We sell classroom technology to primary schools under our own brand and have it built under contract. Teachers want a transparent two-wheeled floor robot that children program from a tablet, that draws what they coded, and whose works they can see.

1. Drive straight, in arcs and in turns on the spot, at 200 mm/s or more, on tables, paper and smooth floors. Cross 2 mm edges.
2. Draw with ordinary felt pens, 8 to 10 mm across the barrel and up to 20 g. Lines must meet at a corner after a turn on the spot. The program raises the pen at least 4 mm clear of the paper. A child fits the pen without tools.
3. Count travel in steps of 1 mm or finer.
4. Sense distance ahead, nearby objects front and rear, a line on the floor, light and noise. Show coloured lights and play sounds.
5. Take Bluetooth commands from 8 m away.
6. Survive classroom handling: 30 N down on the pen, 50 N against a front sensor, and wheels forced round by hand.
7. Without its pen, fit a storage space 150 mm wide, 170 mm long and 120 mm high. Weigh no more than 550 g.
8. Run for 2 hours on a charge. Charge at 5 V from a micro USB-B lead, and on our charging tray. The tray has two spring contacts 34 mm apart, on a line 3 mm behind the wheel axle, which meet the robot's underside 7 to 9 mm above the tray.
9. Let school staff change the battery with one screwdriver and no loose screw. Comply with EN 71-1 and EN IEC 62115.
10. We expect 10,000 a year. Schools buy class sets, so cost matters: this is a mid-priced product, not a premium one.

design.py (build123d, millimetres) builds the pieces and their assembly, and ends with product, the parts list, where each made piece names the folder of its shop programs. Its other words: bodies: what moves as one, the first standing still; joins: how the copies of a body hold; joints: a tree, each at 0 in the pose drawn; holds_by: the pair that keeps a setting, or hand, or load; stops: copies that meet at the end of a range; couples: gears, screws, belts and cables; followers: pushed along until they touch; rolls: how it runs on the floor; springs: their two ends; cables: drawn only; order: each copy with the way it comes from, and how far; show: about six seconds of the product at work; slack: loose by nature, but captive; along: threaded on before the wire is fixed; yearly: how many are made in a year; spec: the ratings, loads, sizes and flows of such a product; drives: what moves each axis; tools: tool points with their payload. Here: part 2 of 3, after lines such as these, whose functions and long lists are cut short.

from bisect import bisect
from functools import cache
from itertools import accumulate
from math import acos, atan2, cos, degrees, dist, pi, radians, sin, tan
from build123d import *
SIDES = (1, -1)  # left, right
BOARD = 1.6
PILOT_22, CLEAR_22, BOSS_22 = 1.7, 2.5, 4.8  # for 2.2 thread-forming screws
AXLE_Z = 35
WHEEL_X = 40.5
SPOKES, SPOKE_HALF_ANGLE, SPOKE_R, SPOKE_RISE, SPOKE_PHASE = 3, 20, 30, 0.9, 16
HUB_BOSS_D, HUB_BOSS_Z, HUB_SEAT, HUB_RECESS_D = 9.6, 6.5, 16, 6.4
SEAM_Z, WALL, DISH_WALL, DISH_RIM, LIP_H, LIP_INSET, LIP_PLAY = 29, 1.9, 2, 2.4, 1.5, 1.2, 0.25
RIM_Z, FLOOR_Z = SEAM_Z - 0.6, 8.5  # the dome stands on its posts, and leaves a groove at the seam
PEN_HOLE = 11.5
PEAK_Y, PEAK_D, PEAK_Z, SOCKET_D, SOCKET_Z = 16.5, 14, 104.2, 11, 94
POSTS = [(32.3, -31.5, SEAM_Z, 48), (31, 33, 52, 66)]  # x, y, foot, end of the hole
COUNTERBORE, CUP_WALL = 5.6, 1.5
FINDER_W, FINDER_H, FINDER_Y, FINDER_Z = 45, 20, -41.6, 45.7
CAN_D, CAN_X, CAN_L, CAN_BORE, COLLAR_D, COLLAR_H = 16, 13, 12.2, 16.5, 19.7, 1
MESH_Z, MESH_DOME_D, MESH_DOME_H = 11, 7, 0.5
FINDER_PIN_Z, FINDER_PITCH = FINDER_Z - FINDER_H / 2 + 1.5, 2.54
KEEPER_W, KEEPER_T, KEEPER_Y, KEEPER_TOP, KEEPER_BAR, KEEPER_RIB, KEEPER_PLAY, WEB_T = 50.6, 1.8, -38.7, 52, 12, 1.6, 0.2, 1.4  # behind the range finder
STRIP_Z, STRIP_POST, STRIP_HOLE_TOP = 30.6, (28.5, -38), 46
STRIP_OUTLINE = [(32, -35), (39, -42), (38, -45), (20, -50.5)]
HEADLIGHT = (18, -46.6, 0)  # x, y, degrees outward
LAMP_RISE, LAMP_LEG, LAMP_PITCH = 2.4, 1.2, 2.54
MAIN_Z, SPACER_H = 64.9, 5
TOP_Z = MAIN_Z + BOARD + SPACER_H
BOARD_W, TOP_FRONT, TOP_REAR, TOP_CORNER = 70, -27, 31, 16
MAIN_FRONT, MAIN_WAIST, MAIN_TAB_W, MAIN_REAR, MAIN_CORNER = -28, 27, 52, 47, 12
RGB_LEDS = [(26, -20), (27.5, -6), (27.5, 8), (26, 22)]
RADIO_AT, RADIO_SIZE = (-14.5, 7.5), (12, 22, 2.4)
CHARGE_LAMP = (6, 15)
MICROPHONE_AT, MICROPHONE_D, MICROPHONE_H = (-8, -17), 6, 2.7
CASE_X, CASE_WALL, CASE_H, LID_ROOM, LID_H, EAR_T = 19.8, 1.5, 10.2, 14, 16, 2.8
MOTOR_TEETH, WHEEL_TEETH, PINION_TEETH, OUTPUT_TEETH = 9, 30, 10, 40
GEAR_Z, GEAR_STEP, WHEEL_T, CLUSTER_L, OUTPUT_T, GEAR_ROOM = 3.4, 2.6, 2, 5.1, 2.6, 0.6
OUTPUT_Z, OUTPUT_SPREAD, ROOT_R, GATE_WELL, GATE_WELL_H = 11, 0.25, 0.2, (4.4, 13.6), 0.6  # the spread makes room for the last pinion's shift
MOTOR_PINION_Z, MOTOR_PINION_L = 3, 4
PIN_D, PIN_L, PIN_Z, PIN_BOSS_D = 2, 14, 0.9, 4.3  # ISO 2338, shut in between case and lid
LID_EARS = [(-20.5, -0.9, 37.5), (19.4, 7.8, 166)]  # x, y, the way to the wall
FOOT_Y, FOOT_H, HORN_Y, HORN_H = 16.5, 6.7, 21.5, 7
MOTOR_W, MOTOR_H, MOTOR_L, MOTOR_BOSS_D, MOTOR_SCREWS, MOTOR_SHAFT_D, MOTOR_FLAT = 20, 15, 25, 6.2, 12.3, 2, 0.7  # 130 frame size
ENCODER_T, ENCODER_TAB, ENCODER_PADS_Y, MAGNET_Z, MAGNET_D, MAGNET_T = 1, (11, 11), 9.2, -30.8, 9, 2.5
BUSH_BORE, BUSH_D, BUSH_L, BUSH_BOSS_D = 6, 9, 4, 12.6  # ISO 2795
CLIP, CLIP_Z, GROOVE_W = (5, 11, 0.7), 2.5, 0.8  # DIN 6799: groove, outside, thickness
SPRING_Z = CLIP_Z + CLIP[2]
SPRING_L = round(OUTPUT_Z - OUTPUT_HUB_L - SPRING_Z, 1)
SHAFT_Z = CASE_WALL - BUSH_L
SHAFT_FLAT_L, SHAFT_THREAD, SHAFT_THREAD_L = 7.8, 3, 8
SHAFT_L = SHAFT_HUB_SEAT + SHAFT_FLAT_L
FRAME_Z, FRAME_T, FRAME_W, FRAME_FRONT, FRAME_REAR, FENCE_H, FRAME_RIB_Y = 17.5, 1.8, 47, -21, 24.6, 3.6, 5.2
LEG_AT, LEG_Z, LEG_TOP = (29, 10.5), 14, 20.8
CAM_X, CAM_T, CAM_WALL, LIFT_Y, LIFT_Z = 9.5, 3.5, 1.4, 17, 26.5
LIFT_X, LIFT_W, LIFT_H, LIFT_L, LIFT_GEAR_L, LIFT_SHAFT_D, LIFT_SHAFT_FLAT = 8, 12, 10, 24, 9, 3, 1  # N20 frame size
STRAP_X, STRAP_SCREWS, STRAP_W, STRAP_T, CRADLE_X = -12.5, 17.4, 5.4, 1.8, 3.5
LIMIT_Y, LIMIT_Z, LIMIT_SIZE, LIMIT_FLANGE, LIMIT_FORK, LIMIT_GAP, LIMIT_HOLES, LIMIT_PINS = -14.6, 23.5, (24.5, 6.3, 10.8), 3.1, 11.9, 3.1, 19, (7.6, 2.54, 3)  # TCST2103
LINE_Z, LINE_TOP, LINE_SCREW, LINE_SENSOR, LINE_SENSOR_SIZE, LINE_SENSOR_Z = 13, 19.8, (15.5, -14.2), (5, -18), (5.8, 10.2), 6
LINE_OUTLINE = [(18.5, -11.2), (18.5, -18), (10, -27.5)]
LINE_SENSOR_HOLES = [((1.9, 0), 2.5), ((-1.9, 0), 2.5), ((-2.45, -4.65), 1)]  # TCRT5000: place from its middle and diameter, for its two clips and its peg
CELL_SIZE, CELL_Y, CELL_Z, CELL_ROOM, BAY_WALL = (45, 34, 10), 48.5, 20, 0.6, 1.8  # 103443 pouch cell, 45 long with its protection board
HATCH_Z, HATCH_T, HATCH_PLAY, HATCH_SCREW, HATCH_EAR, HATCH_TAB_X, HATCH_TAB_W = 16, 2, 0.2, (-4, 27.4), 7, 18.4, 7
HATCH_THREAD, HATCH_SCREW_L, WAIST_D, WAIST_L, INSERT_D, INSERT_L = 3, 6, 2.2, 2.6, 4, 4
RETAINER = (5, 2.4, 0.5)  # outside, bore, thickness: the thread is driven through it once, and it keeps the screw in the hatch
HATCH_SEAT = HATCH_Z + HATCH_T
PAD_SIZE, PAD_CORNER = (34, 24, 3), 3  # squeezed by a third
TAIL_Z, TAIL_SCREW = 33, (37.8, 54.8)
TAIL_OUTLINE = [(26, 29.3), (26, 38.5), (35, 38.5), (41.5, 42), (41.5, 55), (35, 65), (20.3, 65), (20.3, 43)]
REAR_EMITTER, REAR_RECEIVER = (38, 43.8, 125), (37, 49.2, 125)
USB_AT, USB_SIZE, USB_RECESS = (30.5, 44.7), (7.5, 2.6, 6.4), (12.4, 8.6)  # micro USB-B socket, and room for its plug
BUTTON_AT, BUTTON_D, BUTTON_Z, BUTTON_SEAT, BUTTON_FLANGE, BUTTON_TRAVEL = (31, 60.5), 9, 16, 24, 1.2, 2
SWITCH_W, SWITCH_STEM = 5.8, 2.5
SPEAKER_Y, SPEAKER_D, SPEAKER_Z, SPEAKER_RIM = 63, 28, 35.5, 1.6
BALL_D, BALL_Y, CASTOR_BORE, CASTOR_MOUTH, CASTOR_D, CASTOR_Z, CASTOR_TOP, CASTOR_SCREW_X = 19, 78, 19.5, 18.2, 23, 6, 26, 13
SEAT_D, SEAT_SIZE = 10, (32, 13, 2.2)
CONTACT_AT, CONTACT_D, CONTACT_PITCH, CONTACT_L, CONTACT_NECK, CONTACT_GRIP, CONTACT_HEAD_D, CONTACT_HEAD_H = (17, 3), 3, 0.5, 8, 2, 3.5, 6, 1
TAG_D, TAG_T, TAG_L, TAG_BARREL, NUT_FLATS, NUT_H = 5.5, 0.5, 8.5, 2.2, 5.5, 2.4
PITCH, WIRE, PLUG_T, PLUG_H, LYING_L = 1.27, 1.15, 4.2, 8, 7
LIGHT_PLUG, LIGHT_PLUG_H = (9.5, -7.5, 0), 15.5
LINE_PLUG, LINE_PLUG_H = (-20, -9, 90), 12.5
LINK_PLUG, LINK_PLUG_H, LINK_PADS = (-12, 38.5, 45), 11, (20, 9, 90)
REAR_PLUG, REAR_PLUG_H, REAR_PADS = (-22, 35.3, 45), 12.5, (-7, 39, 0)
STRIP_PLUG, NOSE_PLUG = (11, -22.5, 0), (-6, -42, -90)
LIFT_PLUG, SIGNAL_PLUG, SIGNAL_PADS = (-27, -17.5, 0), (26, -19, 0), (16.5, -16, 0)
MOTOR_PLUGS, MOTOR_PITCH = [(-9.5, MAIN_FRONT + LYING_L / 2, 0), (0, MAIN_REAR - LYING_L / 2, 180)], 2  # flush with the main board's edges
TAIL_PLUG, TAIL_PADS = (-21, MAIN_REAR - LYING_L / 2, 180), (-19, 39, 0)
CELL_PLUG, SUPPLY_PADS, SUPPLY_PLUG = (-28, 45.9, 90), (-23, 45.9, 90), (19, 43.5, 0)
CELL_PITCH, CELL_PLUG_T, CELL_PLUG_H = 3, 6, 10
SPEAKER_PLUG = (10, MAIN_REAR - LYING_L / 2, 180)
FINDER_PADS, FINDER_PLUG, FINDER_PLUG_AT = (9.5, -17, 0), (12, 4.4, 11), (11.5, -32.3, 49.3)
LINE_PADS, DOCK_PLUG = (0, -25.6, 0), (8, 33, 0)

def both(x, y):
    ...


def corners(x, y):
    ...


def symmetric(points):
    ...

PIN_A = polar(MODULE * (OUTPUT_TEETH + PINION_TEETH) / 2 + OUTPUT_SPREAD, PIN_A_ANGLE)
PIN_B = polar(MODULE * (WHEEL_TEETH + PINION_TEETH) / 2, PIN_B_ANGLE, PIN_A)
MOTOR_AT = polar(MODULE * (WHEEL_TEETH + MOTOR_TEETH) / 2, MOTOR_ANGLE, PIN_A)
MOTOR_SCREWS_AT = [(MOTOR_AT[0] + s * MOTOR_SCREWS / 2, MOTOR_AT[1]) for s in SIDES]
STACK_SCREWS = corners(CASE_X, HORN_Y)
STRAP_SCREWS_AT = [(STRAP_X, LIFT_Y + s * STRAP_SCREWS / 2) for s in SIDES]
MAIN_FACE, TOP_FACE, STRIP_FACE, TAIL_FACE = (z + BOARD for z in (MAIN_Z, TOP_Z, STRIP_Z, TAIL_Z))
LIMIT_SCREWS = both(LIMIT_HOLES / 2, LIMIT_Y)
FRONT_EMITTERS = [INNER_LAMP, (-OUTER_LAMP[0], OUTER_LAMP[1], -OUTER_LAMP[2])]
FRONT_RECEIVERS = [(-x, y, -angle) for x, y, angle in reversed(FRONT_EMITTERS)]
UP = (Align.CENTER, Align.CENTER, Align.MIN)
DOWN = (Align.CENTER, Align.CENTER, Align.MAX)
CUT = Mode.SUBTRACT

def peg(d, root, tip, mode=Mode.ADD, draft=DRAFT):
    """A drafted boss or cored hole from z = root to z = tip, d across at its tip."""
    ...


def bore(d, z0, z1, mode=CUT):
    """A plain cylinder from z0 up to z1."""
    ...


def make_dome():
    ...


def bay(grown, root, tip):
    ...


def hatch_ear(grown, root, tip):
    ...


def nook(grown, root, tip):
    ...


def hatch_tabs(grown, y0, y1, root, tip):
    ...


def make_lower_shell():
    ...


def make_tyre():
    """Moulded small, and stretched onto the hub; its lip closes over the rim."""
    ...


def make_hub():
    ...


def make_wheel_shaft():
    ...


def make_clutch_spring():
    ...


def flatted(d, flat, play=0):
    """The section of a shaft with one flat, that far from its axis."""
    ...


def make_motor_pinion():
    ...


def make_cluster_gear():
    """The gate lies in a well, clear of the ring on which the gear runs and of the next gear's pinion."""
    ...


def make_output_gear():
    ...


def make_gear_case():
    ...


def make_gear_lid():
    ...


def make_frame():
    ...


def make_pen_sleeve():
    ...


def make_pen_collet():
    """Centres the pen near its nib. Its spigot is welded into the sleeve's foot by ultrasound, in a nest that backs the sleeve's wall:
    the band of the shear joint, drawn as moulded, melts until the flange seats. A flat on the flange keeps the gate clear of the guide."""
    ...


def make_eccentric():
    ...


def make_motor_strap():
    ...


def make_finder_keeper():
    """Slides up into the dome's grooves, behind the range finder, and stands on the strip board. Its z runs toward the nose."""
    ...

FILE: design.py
def make_hatch():
    with BuildPart() as hatch:
        add([bay(-HATCH_PLAY, HATCH_Z, HATCH_SEAT), nook(-HATCH_PLAY, HATCH_Z, HATCH_SEAT), hatch_ear(0, HATCH_Z, HATCH_SEAT)])
        with Locations(HATCH_SCREW):
            bore(HATCH_THREAD + 0.4, HATCH_Z, HATCH_SEAT)
            bore(RETAINER[0] + 0.2, HATCH_SEAT - RETAINER[2] - 0.1, HATCH_SEAT)
        add(hatch_tabs(0, -2.5, BAY_WALL, HATCH_SEAT, HATCH_SEAT + 1.5))
    return hatch.part


def make_cell_pad():
    with BuildPart() as foam:
        with BuildSketch():
            RectangleRounded(*PAD_SIZE[:2], PAD_CORNER)
        extrude(amount=PAD_SIZE[2])
    return foam.part


def make_button_cap():
    top = BUTTON_SEAT - BUTTON_Z
    with BuildPart() as cap:
        peg(BUTTON_D, top, 0)
        fillet(cap.edges().sort_by(Axis.Z)[0], 1)
        bore(BUTTON_D + 2, top, top + BUTTON_FLANGE, Mode.ADD)
        peg(BUTTON_D - 2.2, top + BUTTON_FLANGE, 1.4, CUT)
        peg(SWITCH_STEM + 2.3, 1.4, top)
        with Locations((0, 0, top)):
            Box(SWITCH_STEM - 0.05, SWITCH_STEM - 0.05, 3, align=DOWN, mode=CUT)
    return cap.part


def make_ball_seat():
    height = CASTOR_TOP - BALL_D
    with BuildPart() as seat:
        with BuildSketch(Plane.XY.offset(height)):
            RectangleRounded(*SEAT_SIZE[:2], 5)
            with Locations(*both(CASTOR_SCREW_X, 0)):
                Circle(CLEAR_22 / 2, mode=CUT)
        extrude(amount=SEAT_SIZE[2])
        peg(SEAT_D, height, 0)
        peg(SEAT_D - 3.4, height + SEAT_SIZE[2], 2, CUT)
    return seat.part


def make_dock_contact():
    """A stud with a square neck; a nut clamps the lead's crimped tag on it."""
    with BuildPart() as contact:
        bore(CONTACT_HEAD_D, -CONTACT_HEAD_H, 0, Mode.ADD)
        fillet(contact.edges().sort_by(Axis.Z)[0], 0.4)
        Box(CONTACT_D, CONTACT_D, CONTACT_NECK, align=UP)
        bore(CONTACT_D, 0, CONTACT_L, Mode.ADD)
    return contact.part


def make_top_board():
    with BuildPart() as board:
        with BuildSketch():
            with Locations((0, (TOP_FRONT + TOP_REAR) / 2)):
                RectangleRounded(BOARD_W, TOP_REAR - TOP_FRONT, TOP_CORNER)
            Circle(PEN_HOLE / 2, mode=CUT)
            with Locations(*STACK_SCREWS):
                Circle(CLEAR_22 / 2, mode=CUT)
        extrude(amount=BOARD)
    return board.part


def make_main_board():
    with BuildPart() as board:
        with BuildSketch() as outline:
            Polygon(*symmetric([(BOARD_W / 2, MAIN_FRONT), (BOARD_W / 2, MAIN_WAIST), (MAIN_TAB_W / 2, MAIN_WAIST), (MAIN_TAB_W / 2, MAIN_REAR)]), align=None)
            fillet(outline.vertices().filter_by_position(Axis.Y, MAIN_WAIST - 1, MAIN_REAR + 1), 2)
            fillet(outline.vertices().group_by(Axis.Y)[0], MAIN_CORNER)
            Circle(PEN_HOLE / 2, mode=CUT)
            with Locations(*STACK_SCREWS):
                Circle(CLEAR_22 / 2, mode=CUT)
        extrude(amount=BOARD)
    return board.part


def small_board(outline, screw):
    with BuildPart() as board:
        with BuildSketch() as face:
            Polygon(*symmetric(outline), align=None)
            fillet(face.vertices(), 1)
            with Locations(*both(*screw)):
                Circle(CLEAR_22 / 2, mode=CUT)
        extrude(amount=BOARD, dir=(0, 0, 1))
    return board.part


def make_strip_board():
    return small_board(STRIP_OUTLINE, STRIP_POST)


def make_tail_board():
    return small_board(TAIL_OUTLINE, TAIL_SCREW)


def make_line_board():
    with BuildPart() as board:
        add(small_board(LINE_OUTLINE, LINE_SCREW))
        for spot, d in LINE_SENSOR_HOLES:
            with Locations(*both(*LINE_SENSOR)), Locations(spot):
                bore(d, 0, BOARD)
    return board.part


def make_encoder_board():
    with BuildPart() as board:
        with BuildSketch() as face:
            Rectangle(MOTOR_W - 1, MOTOR_H)
            Rectangle(*ENCODER_TAB, align=(Align.CENTER, Align.MIN))
            fillet(face.vertices(), 1)
            Circle(2.2, mode=CUT)
        extrude(amount=ENCODER_T)
    return board.part


# Bought units, drawn to their catalogue sizes
def make_motor():
    with BuildPart() as can:
        with BuildSketch():
            Circle(MOTOR_W / 2)
            Rectangle(MOTOR_W, MOTOR_H, mode=Mode.INTERSECT)
        extrude(amount=-MOTOR_L)
        bore(MOTOR_BOSS_D, 0, CASE_WALL, Mode.ADD)
        bore(4.2, -MOTOR_L - 1.5, -MOTOR_L, Mode.ADD)
        bore(MOTOR_SHAFT_D + 0.06, -MOTOR_L - 2, 2)
        with Locations(*both(MOTOR_SCREWS / 2, 0)):
            bore(2, -3.5, 0)
    return can.part


def make_motor_shaft():
    with BuildPart() as shaft:
        bore(MOTOR_SHAFT_D, MAGNET_Z - 0.5, MOTOR_PINION_Z, Mode.ADD)
        extrude(flatted(MOTOR_SHAFT_D, MOTOR_FLAT), MOTOR_PINION_Z + MOTOR_PINION_L)
    return shaft.part


def ring(d, hole, height):
    with BuildPart() as part:
        Cylinder(d / 2, height, align=UP)
        Hole(hole / 2)
    return part.part


def make_magnet():
    return ring(MAGNET_D, MOTOR_SHAFT_D - 0.04, MAGNET_T)


def make_bush():
    return ring(BUSH_D, BUSH_BORE, BUSH_L)


def make_hatch_washer():
    return ring(*RETAINER)


def make_spacer():
    return ring(4.6, CLEAR_22, SPACER_H)


def make_gear_pin():
    with BuildPart() as pin:
        Cylinder(PIN_D / 2, PIN_L, align=UP)
        chamfer(pin.edges().filter_by(GeomType.CIRCLE), 0.2)
    return pin.part


def make_lift_motor():
    with BuildPart() as motor:
        Box(LIFT_W, LIFT_H, LIFT_GEAR_L, align=DOWN)
        with BuildSketch():
            Circle(LIFT_W / 2 - 0.05)
            Rectangle(LIFT_W, LIFT_H, mode=Mode.INTERSECT)
        extrude(amount=-LIFT_L)
        with Locations(*[(s * 3.5, 0, -LIFT_L) for s in SIDES]):
            Box(0.4, 1.5, 1.6, align=DOWN)
        bore(4, 0, 0.7, Mode.ADD)
        bore(LIFT_SHAFT_D + 0.06, -6, 1)
    return motor.part


def make_lift_shaft():
    with BuildPart() as shaft:
        bore(LIFT_SHAFT_D, -5.9, CAM_X - LIFT_X, Mode.ADD)
        extrude(flatted(LIFT_SHAFT_D, LIFT_SHAFT_FLAT), 9)
    return shaft.part


def make_limit_switch():
    """A slotted optical switch; its beam lies 8.2 above its base."""
    length, width, height = LIMIT_SIZE
    with BuildPart() as switch:
        with BuildSketch():
            SlotOverall(length, width)
            with GridLocations(LIMIT_HOLES, 0, 2, 1):
                Circle(1.65, mode=CUT)
        extrude(amount=LIMIT_FLANGE)
        Box(LIMIT_FORK, width, height, align=UP)
        with Locations((0, 0, LIMIT_FLANGE)):
            Box(LIMIT_GAP, width, height, align=UP, mode=CUT)
        with GridLocations(*LIMIT_PINS[:2], 2, 2):
            Box(0.45, 0.45, LIMIT_PINS[2], align=DOWN)
    return switch.part


def make_push_switch():
    with BuildPart() as switch:
        Box(SWITCH_W, SWITCH_W, SWITCH_W, align=DOWN)
        with Locations((0, 0, -0.8)):
            Box(SWITCH_STEM + 0.1, SWITCH_STEM + 0.1, SWITCH_W, align=DOWN, mode=CUT)
    return switch.part


def make_switch_stem():
    with BuildPart() as stem:
        Box(SWITCH_STEM, SWITCH_STEM, 9, align=UP)
    return stem.part


def make_usb_socket():
    with BuildPart() as socket:
        with BuildSketch():
            Trapezoid(*USB_SIZE[:2], 72)
        extrude(amount=-USB_SIZE[2])
        with BuildSketch(Plane.XY.offset(-USB_SIZE[2])):
            Trapezoid(6.9, 1.85, 72)
            Rectangle(4.6, 0.6, mode=CUT)
        extrude(amount=3.5, mode=CUT)
    return socket.part


def make_finder_board():
    with BuildPart() as board:
        Box(FINDER_W, FINDER_H, BOARD, align=DOWN)
        with GridLocations(FINDER_W - 3.6, FINDER_H - 3.6, 2, 2):
            bore(1.8, -BOARD, 0)
        with Locations((0, FINDER_PIN_Z - FINDER_Z)), GridLocations(FINDER_PITCH, 0, 4, 1):
            bore(1, -BOARD, 0)
        with Locations((-15, -2, -BOARD), (0, -2, -BOARD), (15, -2, -BOARD)):
            Box(4, 8.7, 1.2, align=DOWN)
    return board.part


def make_finder_can():
    with BuildPart() as can:
        Cylinder(CAN_D / 2, CAN_L, align=UP)
        fillet(can.edges().sort_by(Axis.Z)[-1], 0.5)
        bore(CAN_D - 3, MESH_Z, CAN_L)
    return can.part


def make_finder_mesh():
    with BuildPart() as mesh:
        with BuildSketch(Plane.XZ):
            with BuildLine():
                Polyline((0, 0.5 + MESH_DOME_H), (0, 0), (CAN_D / 2 - 1.5, 0), (CAN_D / 2 - 1.5, 0.5), (MESH_DOME_D / 2, 0.5))
                TangentArc((0, 0.5 + MESH_DOME_H), (MESH_DOME_D / 2, 0.5), tangent=(1, 0))
            make_face()
        revolve(axis=Axis.Z)
    return mesh.part


def make_finder_crystal():
    with BuildPart() as crystal:
        with BuildSketch():
            SlotOverall(10.5, 4)
        extrude(amount=3.4)
        fillet(crystal.edges().group_by(Axis.Z)[-1], 0.6)
    return crystal.part


def make_finder_plug():
    """A plug in its in-line socket."""
    with BuildPart() as plug:
        Box(*FINDER_PLUG, align=UP)
        fillet(plug.edges().filter_by(Axis.Z), 0.6)
    return plug.part


def make_lamp():
    """A 3 mm lamp or phototransistor, bent over to look along -y."""
    with BuildPart() as lamp:
        with Locations(Plane.XZ.shift_origin((0, 0, LAMP_RISE))):
            bore(3.8, 0, 1, Mode.ADD)
            bore(3, 1, 5.2, Mode.ADD)
        fillet(lamp.edges().sort_by(Axis.Y)[0], 1.4)
        with Locations(*both(LAMP_PITCH / 2, LAMP_LEG)):
            Box(0.5, 0.5, LAMP_RISE + 0.25, align=UP)
            with Locations((0, -LAMP_LEG / 2, LAMP_RISE)):
                Box(0.5, LAMP_LEG + 0.2, 0.5)
    return lamp.part


def make_charge_lamp():
    with BuildPart() as lamp:
        bore(3.8, 0, 1, Mode.ADD)
        bore(3, 1, 5.2, Mode.ADD)
        fillet(lamp.edges().sort_by(Axis.Z)[-1], 1.4)
    return lamp.part


def make_microphone():
    with BuildPart() as microphone:
        bore(MICROPHONE_D, 0, MICROPHONE_H, Mode.ADD)
        bore(MICROPHONE_D - 1.5, MICROPHONE_H - 0.2, MICROPHONE_H)
    return microphone.part


def make_rgb_led():
    with BuildPart() as led:
        Box(3.5, 3.5, 1.5, align=UP)
        bore(2.8, 1.3, 1.5)
    return led.part


def make_radio():
    with BuildPart() as radio:
        Box(*RADIO_SIZE[:2], 0.8, align=UP)
        with Locations((0, -3)):
            Box(RADIO_SIZE[0] - 1.4, RADIO_SIZE[1] - 7, RADIO_SIZE[2], align=UP)
    return radio.part


def make_line_sensor():
    height = LINE_Z - LINE_SENSOR_Z
    with BuildPart() as sensor:
        Box(*LINE_SENSOR_SIZE, height, align=DOWN)
        with GridLocations(0, 3.6, 1, 2):
            bore(2.9, -height, 1 - height)
    return sensor.part


def make_light_sensor():
    with BuildPart() as sensor:
        Cylinder(SOCKET_D / 2, PEAK_Z - WALL - SOCKET_Z, align=UP)
        bore(5.5, PEAK_Z - WALL - SOCKET_Z - 1, PEAK_Z)
    return sensor.part


def make_speaker():
    with BuildPart() as speaker:
        bore(SPEAKER_D, 0, SPEAKER_RIM, Mode.ADD)
        bore(SPEAKER_D - 6, 0, SPEAKER_RIM + 1, Mode.ADD)
        bore(15, 0, SPEAKER_RIM + 3.6, Mode.ADD)
        peg(10, 0, 1.2, CUT, 80)
    return speaker.part


def make_cell():
    with BuildPart() as cell:
        Box(*CELL_SIZE, align=UP)
        fillet(cell.edges(), 1.5)
    return cell.part


def make_ball():
    with BuildPart() as ball:
        Sphere(BALL_D / 2)
    return ball.part


def make_plug(ways, height=PLUG_H, pitch=PITCH, thickness=PLUG_T):
    """A keyed plug on its upright header."""
    with BuildPart() as plug:
        Box((ways - 1) * pitch + 3.6, thickness, height, align=UP)
        fillet(plug.edges().filter_by(Axis.Z), 0.8)
        with Locations((0, thickness / 2, height)):
            Box(1.2, 1, height / 2, align=DOWN, mode=CUT)
    return plug.part


def make_lying_plug(ways, pitch=PITCH):
    """A keyed plug in its right-angle header."""
    with BuildPart() as plug:
        Box((ways - 1) * pitch + 3, LYING_L, PLUG_T - 0.6, align=UP)
        with Locations((0, -LYING_L / 2, PLUG_T - 0.6)):
            Box(1.2, LYING_L, 1, mode=CUT)
    return plug.part


def make_dock_tag():
    """A crimped ring terminal; its barrel looks along +y."""
    with BuildPart() as tag:
        with BuildSketch():
            Circle(TAG_D / 2)
            Rectangle(TAG_BARREL - 0.6, TAG_L - 1, align=(Align.CENTER, Align.MIN))
            Circle(CONTACT_D / 2 + 0.1, mode=CUT)
        extrude(amount=TAG_T)
        with Locations(Plane.ZX.shift_origin((0, 0, TAG_BARREL / 2))):
            bore(TAG_BARREL, TAG_L - 4, TAG_L, Mode.ADD)
    return tag.part


def make_nut():
    with BuildPart() as nut:
        with BuildSketch():
            RegularPolygon(NUT_FLATS / 2, 6, major_radius=False)
            Circle(CONTACT_D / 2, mode=CUT)
        extrude(amount=NUT_H)
    return nut.part


def make_clutch_clip():
    """An E-clip, open toward +x."""
    groove, outside, thickness = CLIP
    with BuildPart() as clip:
        with BuildSketch():
            Circle(outside / 2)
            Circle(groove / 2, mode=CUT)
            Rectangle(outside, 0.82 * groove, align=(Align.MIN, Align.CENTER), mode=CUT)
        extrude(amount=thickness)
    return clip.part


def make_insert():
    with BuildPart() as insert:
        Cylinder(INSERT_D / 2, INSERT_L, align=DOWN)
        Hole(HATCH_THREAD / 2)
    return insert.part


def make_hatch_screw():
    with BuildPart() as screw:
        add(make_screw(HATCH_THREAD, HATCH_SCREW_L, 5.6, 2.4, False))
        with Locations((0, 0, -WAIST_L)):
            add(ring(HATCH_THREAD + 1, WAIST_D, WAIST_L), mode=CUT)
    return screw.part


def make_screw(d, length, head_d, head_h, point):
    """A pan head screw with a cross recess."""
    with BuildPart() as screw:
        with BuildSketch(Plane.XZ):
            Polygon((0, -length), (d * (0.1 if point else 0.38), -length), (d / 2, -length + d * (0.8 if point else 0.12)), (d / 2, 0), (head_d / 2, 0),
                    (head_d / 2, head_h * 0.5), (head_d * 0.32, head_h), (0, head_h), align=None)
        revolve(axis=Axis.Z)
        with Locations((0, 0, head_h)), PolarLocations(0, 2, 0, 180):
            Box(head_d / 2, d / 5, head_h, mode=CUT)
    return screw.part


def make_tapping_screw(d, length):
    return make_screw(d, length, 1.9 * d, 0.83 * d, True)


# Places
def at(x, y, z, angle=0):
    return Location((x, y, z), angle)


def on(spot, z):
    return at(spot[0], spot[1], z, spot[2])


OVER = Rot(0, 180, 0)  # hangs under a board, or is driven from below
TURNS = [Rot(0, 0, 0), Rot(0, 0, 180)]  # the right drive is the left one, turned about the pen
OUTWARD = Plane((0, 0, 0), (0, 1, 0), (1, 0, 0)).location
GEARBOXES = [turn * Pos(CASE_X, 0, AXLE_Z) * OUTWARD for turn in TURNS]
WHEELS = [turn * Pos(WHEEL_X, 0, AXLE_Z) * OUTWARD * Rot(0, 0, SPOKE_PHASE) for turn in TURNS]
ENCODERS = [box * Pos(*MOTOR_AT, -MOTOR_L) * OVER for box in GEARBOXES]
LIFT = Pos(LIFT_X, LIFT_Y, LIFT_Z) * OUTWARD
FINDER = Plane.XZ.shift_origin((0, 0, FINDER_Z)).offset(-FINDER_Y).location
KEEPER = Plane.XZ.shift_origin((0, 0, STRIP_FACE)).offset(-KEEPER_Y - KEEPER_T).location
TAG_Z = FLOOR_Z + CONTACT_GRIP


def meshed(phase, teeth, mate_teeth, centre, mate_centre):
    """The angle at which the mate's teeth stand in this gear's gaps."""
    way = degrees(atan2(mate_centre[1] - centre[1], mate_centre[0] - centre[0]))
    return way + 180 + 180 / mate_teeth - (phase - way) * teeth / mate_teeth


THIRD_PHASE = meshed(SPOKE_PHASE, OUTPUT_TEETH, PINION_TEETH, (0, 0), PIN_A)
SECOND_PHASE = meshed(THIRD_PHASE, WHEEL_TEETH, PINION_TEETH, PIN_A, PIN_B)
FIRST_PHASE = meshed(SECOND_PHASE, WHEEL_TEETH, PINION_TEETH, PIN_B, PIN_A)
MOTOR_PHASE = meshed(FIRST_PHASE, WHEEL_TEETH, MOTOR_TEETH, PIN_A, MOTOR_AT)
CLUSTERS = [at(*pin, GEAR_Z + k * GEAR_STEP, phase) for k, (pin, phase) in enumerate(((PIN_A, FIRST_PHASE), (PIN_B, SECOND_PHASE), (PIN_A, THIRD_PHASE)))]


def lamps(spot, z):
    return [at(s * spot[0], spot[1], z, s * spot[2]) for s in SIDES]


if __name__ == "__main__":
    screw_6, screw_8, screw_26 = make_tapping_screw(2.2, 6.5), make_tapping_screw(2.2, 8), make_tapping_screw(2.6, 8)
    hub, tyre, shaft, cluster, bush, lamp = make_hub(), make_tyre(), make_wheel_shaft(), make_cluster_gear(), make_bush(), make_lamp()
    case, lid, output_gear, pinion = make_gear_case(), make_gear_lid(), make_output_gear(), make_motor_pinion()
    cell_plug = make_plug(3, CELL_PLUG_H, CELL_PITCH, CELL_PLUG_T)
    assembly = Compound(children=[
        Location() * make_lower_shell(),  # Lower shell-1
        Location() * make_dome(),  # Dome-1
        Location() * make_hatch(),  # Hatch-1
        Location() * make_frame(),  # Frame-1
        *[wheel * hub for wheel in WHEELS],  # Hub
        *[wheel * tyre for wheel in WHEELS],  # Tyre
        *[wheel * Pos(0, 0, HUB_SEAT) * make_screw(SHAFT_THREAD, 8, 5.6, 2.4, False) for wheel in WHEELS],  # Wheel screw
        *[box * at(0, 0, SHAFT_Z, SPOKE_PHASE) * shaft for box in GEARBOXES],  # Wheel shaft
        *[box * at(0, 0, OUTPUT_Z, SPOKE_PHASE) * output_gear for box in GEARBOXES],  # Output gear
        *[box * Pos(0, 0, SPRING_Z) * make_clutch_spring() for box in GEARBOXES],  # Clutch spring
        *[box * Pos(0, 0, CLIP_Z) * make_clutch_clip() for box in GEARBOXES],  # Clutch clip
        *[box * place * cluster for box in GEARBOXES for place in CLUSTERS],  # Cluster gear
        *[box * at(*MOTOR_AT, MOTOR_PINION_Z, MOTOR_PHASE) * pinion for box in GEARBOXES],  # Motor pinion
        *[box * case for box in GEARBOXES],  # Gear case
        *[box * lid for box in GEARBOXES],  # Gear lid
        *[box * Pos(0, 0, z) * bush for box in GEARBOXES for z in (SHAFT_Z, LID_ROOM)],  # Bush
        *[box * Pos(*pin, PIN_Z) * make_gear_pin() for box in GEARBOXES for pin in (PIN_A, PIN_B)],  # Gear pin
        *[box * Pos(*MOTOR_AT) * make_motor() for box in GEARBOXES],  # Motor
        *[box * at(*MOTOR_AT, 0, MOTOR_PHASE) * make_motor_shaft() for box in GEARBOXES],  # Motor shaft
        *[box * Pos(*MOTOR_AT, MAGNET_Z) * make_magnet() for box in GEARBOXES],  # Encoder magnet
        *[place * make_encoder_board() for place in ENCODERS],  # Encoder board
        *[box * Pos(*spot, CASE_WALL) * make_screw(2, 4, 4, 1.6, False) for box in GEARBOXES for spot in MOTOR_SCREWS_AT],  # Motor screw
        *[box * Pos(x, y, CASE_H + EAR_T) * screw_8 for box in GEARBOXES for x, y, _ in LID_EARS],  # Lid screw
        *[turn * Pos(CASE_X, s * FOOT_Y, FRAME_Z) * OVER * screw_8 for turn in TURNS for s in SIDES],  # Gearbox screw
        *[Pos(*spot, LEG_Z - CUP_WALL) * OVER * screw_26 for spot in corners(*LEG_AT)],  # Frame screw
        *[Pos(*spot, foot - CUP_WALL) * OVER * screw_26 for x, y, foot, _ in POSTS for spot in both(x, y)],  # Shell screw
        Location() * make_pen_sleeve(),  # Pen sleeve-1
        Location() * make_pen_collet(),  # Pen collet-1
        LIFT * make_lift_motor(),  # Lift motor-1
        LIFT * make_lift_shaft(),  # Lift shaft-1
        LIFT * Pos(0, 0, CAM_X - LIFT_X) * make_eccentric(),  # Eccentric-1
        Pos(STRAP_X, LIFT_Y, LIFT_Z + LIFT_H / 2) * make_motor_strap(),  # Motor strap-1
        *[Pos(*spot, LIFT_Z + LIFT_H / 2 + STRAP_T) * screw_8 for spot in STRAP_SCREWS_AT],  # Strap screw

        Pos(0, LIMIT_Y, LIMIT_Z) * make_limit_switch(),  # Limit switch-1
        *[Pos(*spot, LIMIT_Z + LIMIT_FLANGE) * screw_26 for spot in LIMIT_SCREWS],  # Switch screw
        Pos(0, 0, LINE_Z) * make_line_board(),  # Line board-1
        *[Pos(*spot, LINE_Z) * make_line_sensor() for spot in both(*LINE_SENSOR)],  # Line sensor
        *[Pos(*spot, LINE_Z) * OVER * screw_6 for spot in both(*LINE_SCREW)],  # Line screw
        Pos(0, 0, MAIN_Z) * make_main_board(),  # Main board-1
        Pos(0, 0, TOP_Z) * make_top_board(),  # Top board-1
        *[Pos(*spot, MAIN_FACE) * make_spacer() for spot in STACK_SCREWS],  # Spacer
        *[Pos(*spot, TOP_FACE) * make_tapping_screw(2.2, 13) for spot in STACK_SCREWS],  # Stack screw
        *[Pos(s * x, y, TOP_FACE) * make_rgb_led() for s in SIDES for x, y in RGB_LEDS],  # RGB LED
        Pos(*RADIO_AT, TOP_FACE) * make_radio(),  # Radio module-1
        Pos(*CHARGE_LAMP, TOP_FACE) * make_charge_lamp(),  # Charge lamp-1
        Pos(*MICROPHONE_AT, TOP_FACE) * make_microphone(),  # Microphone-1
        on(LIGHT_PLUG, TOP_FACE) * make_plug(2, LIGHT_PLUG_H, LAMP_PITCH),  # Light plug-1
        on(LINE_PLUG, TOP_FACE) * make_plug(4, LINE_PLUG_H),  # Line plug-1
        on(LINK_PLUG, MAIN_FACE) * make_plug(10, LINK_PLUG_H),  # Link plug-1
        on(REAR_PLUG, MAIN_FACE) * make_plug(5, REAR_PLUG_H),  # Rear plug-1
        on(STRIP_PLUG, MAIN_FACE) * make_lying_plug(6),  # Strip plug-1
        on(LIFT_PLUG, MAIN_FACE) * make_lying_plug(5),  # Lift plug-1
        on(SIGNAL_PLUG, MAIN_FACE) * make_lying_plug(3),  # Signal plug-1
        *[on(spot, MAIN_Z) * OVER * make_lying_plug(6, MOTOR_PITCH) for spot in MOTOR_PLUGS],  # Motor plug
        on(TAIL_PLUG, MAIN_Z) * OVER * make_lying_plug(6),  # Tail plug-1
        on(SUPPLY_PLUG, MAIN_Z) * OVER * cell_plug,  # Supply plug-1
        on(SPEAKER_PLUG, MAIN_Z) * OVER * make_lying_plug(2),  # Speaker plug-1
        FINDER * make_finder_board(),  # Range finder-1
        *[FINDER * Pos(s * CAN_X, 0) * make_finder_can() for s in SIDES],  # Transducer
        *[FINDER * Pos(s * CAN_X, 0, MESH_Z) * make_finder_mesh() for s in SIDES],  # Transducer mesh
        FINDER * Pos(0, FINDER_H / 2 - 2.8) * make_finder_crystal(),  # Crystal-1
        Pos(*FINDER_PLUG_AT) * make_finder_plug(),  # Finder plug-1
        KEEPER * make_finder_keeper(),  # Finder keeper-1
        Pos(0, 0, STRIP_Z) * make_strip_board(),  # Strip board-1
        *[Pos(*spot, STRIP_Z) * OVER * screw_8 for spot in both(*STRIP_POST)],  # Strip screw
        on(NOSE_PLUG, STRIP_Z) * OVER * make_lying_plug(6),  # Nose plug-1
        *[place * lamp for place in lamps(HEADLIGHT, STRIP_FACE)],  # Headlight
        *[place * lamp for place in [on(spot, STRIP_FACE) for spot in FRONT_EMITTERS] + lamps(REAR_EMITTER, TAIL_FACE)],  # Infrared emitter
        *[place * lamp for place in [on(spot, STRIP_FACE) for spot in FRONT_RECEIVERS] + lamps(REAR_RECEIVER, TAIL_FACE)],  # Infrared receiver
        Pos(0, PEAK_Y, SOCKET_Z) * make_light_sensor(),  # Light sensor-1
        Pos(0, 0, TAIL_Z) * make_tail_board(),  # Tail board-1
        *[Pos(*spot, TAIL_FACE) * screw_8 for spot in both(*TAIL_SCREW)],  # Tail screw
        Pos(*USB_AT, TAIL_Z) * make_usb_socket(),  # USB socket-1
        on(CELL_PLUG, TAIL_Z) * OVER * cell_plug,  # Cell plug-1
        on(DOCK_PLUG, TAIL_FACE) * make_plug(2),  # Dock plug-1
        *[Pos(*spot, TAIL_Z) * make_push_switch() for spot in both(*BUTTON_AT)],  # Push switch
        *[Pos(*spot, BUTTON_SEAT - 3) * make_switch_stem() for spot in both(*BUTTON_AT)],  # Switch stem
        *[Pos(*spot, BUTTON_Z) * make_button_cap() for spot in both(*BUTTON_AT)],  # Button cap
        Pos(0, SPEAKER_Y, SPEAKER_Z) * make_speaker(),  # Speaker-1
        Pos(0, CELL_Y, CELL_Z) * make_cell(),  # Cell-1
        Pos(0, CELL_Y, HATCH_SEAT) * make_cell_pad(),  # Cell pad-1
        Pos(*HATCH_SCREW, HATCH_Z) * OVER * make_hatch_screw(),  # Hatch screw-1
        Pos(*HATCH_SCREW, HATCH_SEAT - RETAINER[2] - 0.1) * make_hatch_washer(),  # Hatch washer-1
        Pos(*HATCH_SCREW, HATCH_SEAT) * OVER * make_insert(),  # Hatch insert-1
        Pos(0, BALL_Y, BALL_D / 2) * make_ball(),  # Ball-1
        Pos(0, BALL_Y, BALL_D) * make_ball_seat(),  # Ball seat-1
        *[Pos(*spot, CASTOR_TOP + SEAT_SIZE[2]) * screw_6 for spot in both(CASTOR_SCREW_X, BALL_Y)],  # Seat screw
        *[Pos(*spot, FLOOR_Z) * make_dock_contact() for spot in both(*CONTACT_AT)],  # Dock contact
        *[Pos(*spot, TAG_Z) * make_dock_tag() for spot in both(*CONTACT_AT)],  # Dock tag
        *[Pos(*spot, TAG_Z + TAG_T) * make_nut() for spot in both(*CONTACT_AT)],  # Dock nut
    ])


# Leads
COLOURS = {"brown": "#6b3a22", "red": "#d8231f", "orange": "#f07818", "yellow": "#f2cf1d", "green": "#1e9a3c", "blue": "#1c4fc0",
           "purple": "#6a2c8e", "grey": "#9a9a9e", "white": "#f2f2ee", "black": "#141414"}
X, Y, Z = Vector(1, 0, 0), Vector(0, 1, 0), Vector(0, 0, 1)


def lead(colours, stations, d=WIRE):
    """Wires side by side. A station is the lead's middle, the step from wire to wire, and at the ends the way that it runs."""
    names, cables = colours.split(), []
    place = lambda v: [round(c, 2) for c in v]
    for k, name in enumerate(names):
        through = [["chassis", place(Vector(middle) + Vector(step) * (k - (len(names) - 1) / 2)), *map(place, way)] for middle, step, *way in stations]
        cables.append({"d": d, "finish": COLOURS[name] + " plastic", "through": through})
    return cables


def flat(*across):
    return Vector(across).normalized() * PITCH


def mouth(spot, z):
    """Where the wires leave a lying plug."""
    return (on(spot, z) * Pos(0, -LYING_L / 2, 0)).position


def pads(spot, z):
    return spot[0], spot[1], z


LYING_Z = (PLUG_T - 0.6) / 2
ENCODER_PADS = [(place * Pos(0, ENCODER_PADS_Y, ENCODER_T)).position for place in ENCODERS]
LIFT_MOUTH = mouth(LIFT_PLUG, MAIN_FACE + LYING_Z)
LIFT_TAG_X, LIMIT_PIN_Z = LIFT_X - LIFT_L - 1.2, LIMIT_Z - LIMIT_PINS[2] + 0.8
LIMIT_ANODE, LIMIT_CATHODE, LIMIT_EMITTER = (Vector(x * LIMIT_PINS[0] / 2, LIMIT_Y + y * LIMIT_PINS[1] / 2, LIMIT_PIN_Z) for x, y in ((-1, 1), (-1, -1), (1, 1)))
LIMIT_LINK = LIMIT_EMITTER - LIMIT_CATHODE
MOTOR_LEAD = "black grey brown purple grey black"

# Rails: VBUS 5 V 0.5 A from the USB socket or the dock contacts, through the tail ribbon to the charger.
# VBAT 3.7 V, 1.2 A running and 4.3 A at the worst on a full cell, from the cell's 5 A plug under the hatch and the resettable fuse beside it (it holds 2 A and trips from 3.5),
# by the supply lead and its 5 A plug, through the MOSFET that the power button turns on; off, it cuts all drives.
# +5V 0.9 A from the step-up converter (RGB LEDs, headlights, infrared emitters, range finder); +3V3 0.1 A from a regulator on each green board; +3V6 for the radio.
# Wheel motors, 1.17 A stalled on a full cell: the two 1.5 A bridges of one MX1508, each by a 2 A plug and a six-way lead that also carries its encoder's supply and two signals. The bridges brake them.
# Lift motor, 0.4 A stalled: an MX612 bridge, pulsed down to 3 V, by the yellow and green wires; its optical switch by the white (anode), purple (collector) and grey (emitter) ones,
# with a grey link under the switch that takes the lamp's cathode to the emitter, and so to ground.
# Front sensors and headlights by the front ribbon, rear sensors by the five-way one, both buttons by the tail ribbon; speaker from the PAM8302 by its own lead.
# Range finder, line sensors and light sensor go to the top board, and on by the ten-way ribbon; microphone, charge lamp and the line lamps' switch by the three-way lead.
# The dome's three leads each have a plug and a loop, so that the dome can lie beside the chassis while they are plugged.
# Where a lead is soldered in, a bead of hot-melt takes its pull; the beads are not drawn
CABLES = [
    *lead("blue green yellow orange red brown", [
        (mouth(STRIP_PLUG, MAIN_FACE + LYING_Z), flat(1, 0, 0), -Y), ((5, -31.7, 69.5), flat(0.3, -0.3, 1)), ((-4, -32.5, 69.9), flat(0.2, -1, 0.5)),
        ((-10.5, -34, 62), flat(1, -0.5, 0)), ((-11.5, -34.5, 48), flat(1, 0, 0)), ((-12, -33.5, 33), flat(1, 0, 0)), ((-14, -35, 21.5), flat(1, -0.3, 0)),
        ((-23, -41, 22), flat(0.3, -1, 0)), ((-20, -42, 28), flat(0, -1, 0)), (mouth(NOSE_PLUG, STRIP_Z - LYING_Z), flat(0, -1, 0), X)]),
    *lead("blue green yellow orange red brown black white grey purple", [
        (pads(LINK_PLUG, MAIN_FACE + LINK_PLUG_H), flat(1, 1, 0), Z), ((-6, 31.5, 85), flat(0.6, 0.7, 0.4)), ((6, 20, 84), flat(0.4, 0.7, 0.5)),
        ((16, 11, 80.5), flat(0.1, 1, 0.2)), (pads(LINK_PADS, TOP_FACE), flat(0, 1, 0), -Z)]),
    *lead("blue green yellow orange red", [
        (pads(REAR_PLUG, MAIN_FACE + REAR_PLUG_H), flat(-1, -1, 0), Z), ((-18.5, 31.5, 82), flat(-0.8, -1, 0)), ((-13, 28.5, 78), flat(-0.3, -1, 0)), ((-6, 30, 75.5), flat(0.4, -1, 0)),
        ((0, 38, 72), flat(1, -0.4, 0)), ((0, 49, 69), flat(1, 0.2, 0)), ((-6, 56, 60), flat(1, 0.3, 0)), ((-10, 48, 49), flat(1, 0, 0)), (pads(REAR_PADS, TAIL_FACE), flat(1, 0, 0), -Z)]),
    *lead("purple grey white black", [
        (pads(FINDER_PADS, TOP_FACE), flat(1, 0, 0), Z), ((10, -22, 79), flat(1, 0, 0)), ((11.5, -31.5, 73), flat(1, 0, 0)),
        (Vector(FINDER_PLUG_AT) + Z * FINDER_PLUG[2], X * FINDER_PITCH, -Z)]),
    *lead("purple grey white black", [  # soldered into the range finder's own four holes, in place of its header
        ((0, FINDER_Y, FINDER_PIN_Z), X * FINDER_PITCH, Vector(0, -1, -1)), ((1, -41.5, 34), X * 1.6), ((4, -34.5, 33.5), flat(1, -0.3, 0)), ((6, -34, 27), flat(1, 0, 0)),
        ((9, -44, 24), flat(1, 0, 0)), ((15, -41, 19), flat(1, 0, 0.4)), ((17, -31, 19), flat(1, 0, 0)), ((14, -30, 34), flat(1, 0, 0)), (FINDER_PLUG_AT, X * FINDER_PITCH, Z)]),
    *lead("purple white green", [
        (pads(SIGNAL_PADS, TOP_FACE), flat(1, 0, 0), Z), ((17.2, -21, 77.4), flat(1, 0, 0)), ((20, -28.2, 73.2), flat(1, 0, 0)), ((24, -28, 68.8), flat(1, 0, 0)),
        (mouth(SIGNAL_PLUG, MAIN_FACE + LYING_Z), flat(1, 0, 0), Y)], 1),
    *lead("white blue black brown", [
        (pads(LINE_PLUG, TOP_FACE + LINE_PLUG_H), flat(0, 1, 0), Z), ((-16, -8.5, 88.2), flat(0.2, 1, 0.2)), ((-7, -17, 84.5), flat(1, 0.7, 0)), ((-2, -27.5, 76), flat(1, 0, 0)),
        ((-1, -29.3, 64), flat(1, 0, 0)), ((-3, -30, 48), flat(1, 0, 0)), ((-4.5, -31.5, 24), flat(1, 0, 0)), ((-2.8, -29.5, 16.4), flat(1, 0, 0)),
        (pads(LINE_PADS, LINE_Z + BOARD + 0.6), flat(1, 0, 0), Y)], 1),
    *lead("red red", [
        (pads(LIGHT_PLUG, TOP_FACE + LIGHT_PLUG_H), flat(1, 0, 0), Z), ((13.5, -3, 93), flat(1, -0.5, -0.5)), ((18, 8, 91), flat(0.7, 0, -1)), ((17, 36, 84), flat(0.7, 0, -1)),
        ((15, 51, 73), flat(1, 0, -0.5)), ((8, 51, 75), flat(0, -1, -0.5)), ((7, 39, 86), flat(-1, 0, -0.5)), ((2, 27, 91), flat(-1, 0, -0.5)), ((-1, 18.5, 89.5), flat(-1, -0.5, -0.3)),
        ((0, PEAK_Y, SOCKET_Z), flat(-1, -1, 0), Z)]),
    *lead("white", [
        (LIFT_MOUTH - X * 2 * PITCH, X, -Y), ((-33, -25, 67.5), X), ((-34, -26, 63), X), ((-28, -28, 60), X), ((-20, -29, 50), X), ((-16, -26, 27), X), ((-9, -20, 21), X),
        ((-5.6, -16.5, LIMIT_PIN_Z), X), (LIMIT_ANODE, X, X + Y)], 1),
    *lead("grey", [(pin + Z * PITCH, X, LIMIT_LINK) for pin in (LIMIT_CATHODE, LIMIT_EMITTER)], 1),
    *lead("yellow", [
        (LIFT_MOUTH - X * PITCH, X, -Y), ((-25, -29.7, 66), X), ((-24, -31, 52), X), ((-21, -30, 35), X), ((-16.5, -20, 26), X), ((-16.5, 0, 24), X),
        ((LIFT_TAG_X, LIFT_Y - 3.7, LIFT_Z), X, Y)]),
    *lead("green", [
        (LIFT_MOUTH, X, -Y), ((-23.7, -29.9, 66), X), ((-22.7, -31, 52), X), ((-19.7, -30, 35.5), X), ((-16.5, -20, 27.3), X), ((-16.5, 0, 25.3), X), ((-17.3, 14, 30), X),
        ((LIFT_TAG_X, LIFT_Y + 3.5, LIFT_Z + 0.8), X, -Z)]),
    *lead("grey purple", [
        (LIFT_MOUTH + X * 1.5 * PITCH, flat(1, 0, 0), -Y), ((-21, -29.5, 67), flat(1, 0, 0)), ((-18, -30.5, 58), flat(1, 0, 0)), ((-15, -30.5, 40), flat(1, 0, 0)), ((-10, -26, 25), flat(1, 0, 0)),
        ((0, -21, 21.5), flat(1, -1, 0)), ((LIMIT_PINS[0] / 2, LIMIT_Y, LIMIT_PIN_Z), -Y * LIMIT_PINS[1], X)], 1),
    *lead(MOTOR_LEAD, [
        (mouth(MOTOR_PLUGS[0], MAIN_Z - LYING_Z), X * MOTOR_PITCH, -Y), ((-10, -31, 59), X * 1.4), ((-11.5, -29, 48), flat(1, 0, 0)), ((-14.5, -23.5, 43), flat(1, 0.6, 0)),
        ((-16, -17.5, 48), flat(0.2, 1, 0)), ((-13, -17, 56), flat(0, 1, 0)), (ENCODER_PADS[0], flat(0, 1, 0), X)], 1),
    *lead(MOTOR_LEAD, [
        (mouth(MOTOR_PLUGS[1], MAIN_Z - LYING_Z), -X * MOTOR_PITCH, Y), ((0, 50.5, 59.5), -X * 1.5), ((2, 44, 55), flat(-1, 0, 0)), ((11, 32, 55), flat(-1, -0.5, 0)),
        ((14.5, 22, 56.5), flat(-1, 0.1, 0)), ((11, 17.3, 57.5), flat(-0.4, -1, 0)), (ENCODER_PADS[1], flat(0, -1, 0), -X)], 1),
    *lead("orange yellow green blue purple white", [
        (mouth(TAIL_PLUG, MAIN_Z - LYING_Z), flat(1, 0, 0), Y), ((-21.5, 54, 58), flat(1, 0, 0)), ((-19, 45, 49), flat(1, 0, 0)), (pads(TAIL_PADS, TAIL_FACE), flat(1, 0, 0), -Z)]),
    *lead("red yellow black", [  # the cell's own lead, long enough to be plugged with the cell outside the bay
        ((-CELL_SIZE[0] / 2, 40, CELL_Z + 3), Z * 1.5, -X), ((-32, 40, 22.5), Z * 1.5), ((-36, 45.5, 21.5), Z * 1.5), ((-33.5, 50.5, 20.5), Z * 1.5), ((-28.5, 48.5, 20), Vector(0, -1.5, 0.5)),
        (pads(CELL_PLUG, TAIL_Z - CELL_PLUG_H), -Y * CELL_PITCH, Z)], 1.3),
    *lead("red yellow black", [
        (pads(SUPPLY_PADS, TAIL_FACE), -Y * CELL_PITCH, Z), ((-21.5, 50, 41.5), -Y * 1.6), ((-14, 56, 44), -Y * 1.5), ((0, 57, 45), Vector(-0.4, -1.4, 0)), ((14, 50, 46), Vector(0.3, -0.5, -1.4)),
        (pads(SUPPLY_PLUG, MAIN_Z - CELL_PLUG_H), X * CELL_PITCH, Z)], 1.3),
    *lead("red black", [((3, SPEAKER_Y - 12, SPEAKER_Z + SPEAKER_RIM), X * 4, Z), ((7, 49, 48), flat(1, 0, 0)), ((10, 51, 59), flat(1, 0, 0)),
                        (mouth(SPEAKER_PLUG, MAIN_Z - LYING_Z), flat(1, 0, 0), -Y)], 1),
    *[wire for s, colour in zip(SIDES, ("red", "black")) for wire in lead(colour, [
        ((s * CONTACT_AT[0], CONTACT_AT[1] + TAG_L, TAG_Z + TAG_BARREL / 2), X, Y), ((s * 17, 24, 15), X), ((s * 17, 27.3, 24), X), ((s * 17, 28, 36), X),
        ((DOCK_PLUG[0] + s * 7, 31, 47), X), ((DOCK_PLUG[0] + s * PITCH / 2, DOCK_PLUG[1], TAIL_FACE + PLUG_H), X, -Z)], 1)],
]


def copies(name, *numbers):
    return [f"{name}-{n}" for n in numbers]


def made(name, material, finish, **more):
    return {name: {"folder": name.lower().replace(" ", "_"), "material": material, "finish": finish, **more}}


def bought(name, what, material, finish, grams, **more):
    return {name: {"bought": what, "material": material, "finish": finish, "grams": grams, **more}}


def tapped(d, pitch, start, end):
    return {"male": False, "d": d, "pitch": pitch, "from": start, "to": end}


def put(names, way=None, travel=30, **more):
    return {"put": names if isinstance(names, list) else [names], **({"from": list(way), "travel": travel} if way else {}), **more}


def group(name, *steps):
    return {"group": name, "steps": list(steps)}


def drive_train(n, side, s):
    """Bodies, joints, couples, joins and steps of wheel drive n, on the left (s = 1) or the right."""
    box, out, pair = GEARBOXES[n - 1], X * s, (2 * n - 1, 2 * n)
    one = lambda name: f"{name}-{n}"
    first, second, third = copies("Cluster gear", 3 * n - 2, 3 * n - 1, 3 * n)
    inner_bush, outer_bush = copies("Bush", *pair)
    train = [("wheel", (0, 0), [one("Output gear"), one("Wheel shaft"), one("Clutch spring"), one("Clutch clip"), one("Hub"), one("Tyre"), one("Wheel screw")], None),
             ("third gear", PIN_A, [third], OUTPUT_TEETH / PINION_TEETH), ("second gear", PIN_B, [second], WHEEL_TEETH / PINION_TEETH),
             ("first gear", PIN_A, [first], WHEEL_TEETH / PINION_TEETH),
             ("rotor", MOTOR_AT, [one("Motor pinion"), one("Motor shaft"), one("Encoder magnet")], WHEEL_TEETH / MOTOR_TEETH)]
    return {
        "bodies": {f"{side} {name}": parts for name, _, parts, _ in train},
        "joints": [{"name": f"{side} {name}", "type": "hinge", "on": "chassis", "moves": f"{side} {name}",
                    "at": list((box * Pos(*centre, CASE_H)).position), "axis": [1, 0, 0]} for name, centre, _, _ in train],
        "couples": [{"follows": f"{side} {b[0]}", "drive": f"{side} {a[0]}", "ratio": -b[3], "between": [b[2][0], a[2][0]]} for a, b in zip(train, train[1:])],
        "spring": {"copy": one("Clutch spring"), **{end: [f"{side} wheel", list((box * Pos(0, 0, z)).position)] for end, z in (("from", SPRING_Z), ("to", SPRING_Z + SPRING_L))}},
        # The encoder board sits on the motor's two tags, which are not drawn, and the tyre is stretched on
        "joins": [[inner_bush, one("Gear case"), "press"], [outer_bush, one("Gear lid"), "press"], *[[pin, one("Gear case"), "press"] for pin in copies("Gear pin", *pair)],
                  [one("Motor pinion"), one("Motor shaft"), "press"], [one("Encoder magnet"), one("Motor shaft"), "press"],
                  [one("Encoder board"), one("Motor"), "solder"], [one("Tyre"), one("Hub"), "press"]],
        "gearbox": group(
            f"{side} gearbox", put(one("Gear case")), put(inner_bush, out), put(copies("Gear pin", *pair), out),
            group(f"{side} motor", put([one("Motor"), one("Motor shaft")]), put(one("Encoder board"), -out), put(one("Encoder magnet"), -out)),
            put(f"@{side} motor", -out), put(copies("Motor screw", *pair), out), put(one("Motor pinion"), out),
            put(first, out), put(second, out), put(third, out),
            group(f"{side} clutch", put(one("Wheel shaft")), put(one("Output gear"), -out), put(one("Clutch spring"), -out), put(one("Clutch clip"), -Y * s)),
            put(f"@{side} clutch", out, 50),
            group(f"{side} lid", put(one("Gear lid")), put(outer_bush, -out)), put(f"@{side} lid", out), put(copies("Lid screw", *pair), out)),
        "wheel": [group(f"{side} wheel", put(one("Hub")), put(one("Tyre"), -out)), put(f"@{side} wheel", out, 40), put(one("Wheel screw"), out)],
    }


LEFT, RIGHT = drive_train(1, "left", 1), drive_train(2, "right", -1)
# Parts that are soldered to each board: those on its face, and those under it
SOLDERED = {
    "Top board-1": (copies("RGB LED", *range(1, 9)) + ["Radio module-1", "Charge lamp-1", "Microphone-1", "Light plug-1", "Line plug-1"], []),
    "Main board-1": (["Link plug-1", "Rear plug-1", "Strip plug-1", "Lift plug-1", "Signal plug-1"], ["Motor plug-1", "Motor plug-2", "Tail plug-1", "Supply plug-1", "Speaker plug-1"]),
    "Strip board-1": ([f"{name}-{n}" for name in ("Headlight", "Infrared emitter", "Infrared receiver") for n in (1, 2)], ["Nose plug-1"]),
    "Tail board-1": (copies("Infrared emitter", 3, 4) + copies("Infrared receiver", 3, 4) + ["Dock plug-1"], ["USB socket-1", "Cell plug-1"]),
    "Line board-1": ([], copies("Line sensor", 1, 2)),
}


def filled(board, *more):
    above, below = SOLDERED[board]
    return group(board[:-2].lower(), put(board), *[put(parts, way) for parts, way in ((above, Z), (below, -Z)) if parts], *more)


FINDER_NAME, MOTOR_NAME = "ultrasonic range finder module HC-SR04, 5 V 15 mA", "DC motor FF-130 with flatted shaft and rear shaft, 4.5 V, 18000 rpm, 1.25 A stalled"
LIFT_NAME, SWITCH_NAME = "micro gear motor N20, 3 V 0.4 A, 150:1, 100 rpm", "latching push switch 5.8 x 5.8, 30 V 0.1 A"
CREAM, BLACK = "#ddd5b0 plastic", "black plastic"
BUTTONS = ("power button", "sound button")

product = {
    "name": "Clear two-wheeled classroom robot",
    "yearly": 10000,
    "pieces": {
        **made("Dome", "PC", "clear"), **made("Lower shell", "PC", "clear"), **made("Hatch", "PC", "clear"),
        **made("Hub", "ABS", "white plastic"), **made("Tyre", "TPE", "#0c0c0d plastic"),
        **made("Wheel shaft", "brass C360", "brass", threads=[tapped(SHAFT_THREAD, 0.5, [0, 0, SHAFT_L], [0, 0, SHAFT_L - SHAFT_THREAD_L])]),
        **made("Gear case", "ABS", CREAM), **made("Gear lid", "ABS", CREAM), **made("Frame", "ABS", BLACK), **made("Motor strap", "ABS", BLACK),
        **made("Finder keeper", "PC", "clear"), **made("Clutch spring", "spring steel", "steel"), **made("Pen collet", "acetal (POM)", BLACK),
        **made("Motor pinion", "acetal (POM)", "white plastic"), **made("Cluster gear", "acetal (POM)", "white plastic"), **made("Output gear", "acetal (POM)", "white plastic"),
        **made("Pen sleeve", "acetal (POM)", BLACK), **made("Eccentric", "PA6", "white plastic"), **made("Ball seat", "acetal (POM)", BLACK),
        **made("Button cap", "ABS", "white plastic"), **made("Cell pad", "foam", "black foam"),
        **made("Dock contact", "brass C260", "nickel", threads=[{"male": True, "d": CONTACT_D, "pitch": CONTACT_PITCH, "from": [0, 0, CONTACT_L], "to": [0, 0, CONTACT_NECK + CONTACT_PITCH]}]),
        **made("Top board", "FR4", "#17683a plastic"), **made("Main board", "FR4", "#17683a plastic"), **made("Line board", "FR4", "#17683a plastic"),
        **made("Encoder board", "FR4", "#17683a plastic"),
        **made("Strip board", "FR4", "#b8692e plastic"), **made("Tail board", "FR4", "#b8692e plastic"),
        **bought("Motor", MOTOR_NAME, "steel", "blackened steel", 17, threads=[tapped(2, 0.4, [x, y, 0], [x, y, -3.5]) for x, y in both(MOTOR_SCREWS / 2, 0)]),
        **bought("Motor shaft", MOTOR_NAME, "steel", "steel", 1),
        **bought("Encoder magnet", "two-pole ring magnet 9 x 2 x 2.5, plastic-bonded ferrite", "ferrite", "dark grey plastic", 0.6),
        **bought("Bush", "sintered bronze bush 6 x 9 x 4, ISO 2795", "sintered bronze", "bronze", 1),
        **bought("Spacer", "nylon spacer 4.6 x 2.5 x 5", "PA6", BLACK, 0.1),
        **bought("Lift motor", LIFT_NAME, "steel", "zinc steel", 9), **bought("Lift shaft", LIFT_NAME, "steel", "steel", 0.7),
        **bought("Limit switch", "slotted optical switch TCST2103, 1.25 V 20 mA", "PC", BLACK, 0.9),
        **bought("Dock tag", "crimp ring terminal M3, for 0.25 mm2", "brass", "nickel", 0.2),
        **bought("Hatch washer", "nylon retaining washer for M3, 5 x 2.4 x 0.5", "PA6", "white plastic", 0.01, flexible=True),
        **bought("Hatch screw", "captive pan head screw M3 x 6, waisted", "stainless steel", "steel", 0.6,
                 threads=[{"male": True, "d": HATCH_THREAD, "pitch": 0.5, "from": [0, 0, -WAIST_L], "to": [0, 0, -HATCH_SCREW_L]}]),
        **bought("Push switch", SWITCH_NAME, "PA6", BLACK, 0.4), **bought("Switch stem", SWITCH_NAME, "acetal", "blue plastic", 0.06),
        **bought("USB socket", "micro USB-B socket, upright, 5 V 1.8 A", "stainless steel", "steel", 0.4),
        **bought("Range finder", FINDER_NAME, "FR4", "#14568c plastic", 3.6), **bought("Transducer", FINDER_NAME, "aluminium", "aluminium", 2),
        **bought("Transducer mesh", FINDER_NAME, "steel", "#17171a plastic", 0.1), **bought("Crystal", FINDER_NAME, "steel", "nickel", 0.5),
        **bought("Headlight", "white LED 3 mm, 3 V 20 mA, bent leads", "epoxy", "white plastic", 0.15),
        **bought("Infrared emitter", "infrared LED 3 mm, 1.3 V 20 mA, bent leads", "epoxy", "#d9dde2 plastic", 0.15),
        **bought("Infrared receiver", "phototransistor 3 mm with daylight filter, bent leads", "epoxy", BLACK, 0.15),
        **bought("Charge lamp", "yellow LED 3 mm, 2 V 5 mA", "epoxy", "#d9b41e plastic", 0.12),
        **bought("Microphone", "electret microphone 6 x 2.7, 3 V 0.5 mA", "aluminium", "aluminium", 0.2),
        **bought("RGB LED", "RGB LED SK6812MINI, 5 V 36 mA", "PPA", "white plastic", 0.04),
        **bought("Radio module", "Bluetooth module BM78, 3.3 V 30 mA", "FR4", "#e6e6e6 plastic", 1.2),
        **bought("Line sensor", "reflective infrared sensor TCRT5000", "PC", BLACK, 0.5),
        **bought("Light sensor", "light sensor: photoresistor GL5528 in an 11 mm holder", "PA6", "#f0e6e6 plastic", 0.8),
        **bought("Speaker", "speaker 28 mm, 8 ohm 1 W", "steel", "dark grey plastic", 7),
        **bought("Cell", "lithium polymer cell 103443, 3.7 V 1500 mAh, with protection circuit and thermistor 10k B3435", "lithium polymer", "gold", 30),
        # Each plug is one piece with its header: the header is soldered, the plug pulls off
        **{name: entry for plug, ways, pitch, amps, grams in (
            ("Light", 2, LAMP_PITCH, 3, 0.4), ("Line", 4, PITCH, 1, 0.4), ("Link", 10, PITCH, 1, 0.8), ("Rear", 5, PITCH, 1, 0.4), ("Strip", 6, PITCH, 1, 0.3), ("Nose", 6, PITCH, 1, 0.3),
            ("Lift", 5, PITCH, 1, 0.25), ("Signal", 3, PITCH, 1, 0.2), ("Tail", 6, PITCH, 1, 0.3), ("Speaker", 2, PITCH, 1, 0.15), ("Dock", 2, PITCH, 1, 0.2),
            ("Motor", 6, MOTOR_PITCH, 2, 0.4), ("Cell", 3, CELL_PITCH, 5, 0.6), ("Supply", 3, CELL_PITCH, 5, 0.6))
           for name, entry in bought(f"{plug} plug", f"keyed {ways}-way plug and header, {pitch} pitch, {amps} A", "PA6", BLACK, grams).items()},
        **bought("Finder plug", f"keyed 4-way plug and in-line socket, {FINDER_PITCH} pitch, 3 A", "PA6", BLACK, 0.6),
        "Ball": {"bought": f"BALL {BALL_D}"}, "Gear pin": {"bought": "ISO2338 2x14"}, "Dock nut": {"bought": "ISO4032 M3"},
        "Clutch clip": {"bought": f"DIN6799 {CLIP[0]}"}, "Hatch insert": {"bought": "INSERT M3x4"},
        "Wheel screw": {"bought": "ISO7045 M3x8", "finish": "brass"}, "Motor screw": {"bought": "ISO7045 M2x4"},  # both with a locking patch
        "Stack screw": {"bought": "TAPPING 2.2x13", "finish": "blackened steel"},
        **{f"{name} screw": {"bought": "TAPPING 2.2x6.5"} for name in ("Line", "Seat")},
        **{f"{name} screw": {"bought": "TAPPING 2.2x8"} for name in ("Lid", "Gearbox", "Strap", "Strip", "Tail")},
        **{f"{name} screw": {"bought": "TAPPING 2.6x8"} for name in ("Frame", "Shell", "Switch")},
    },
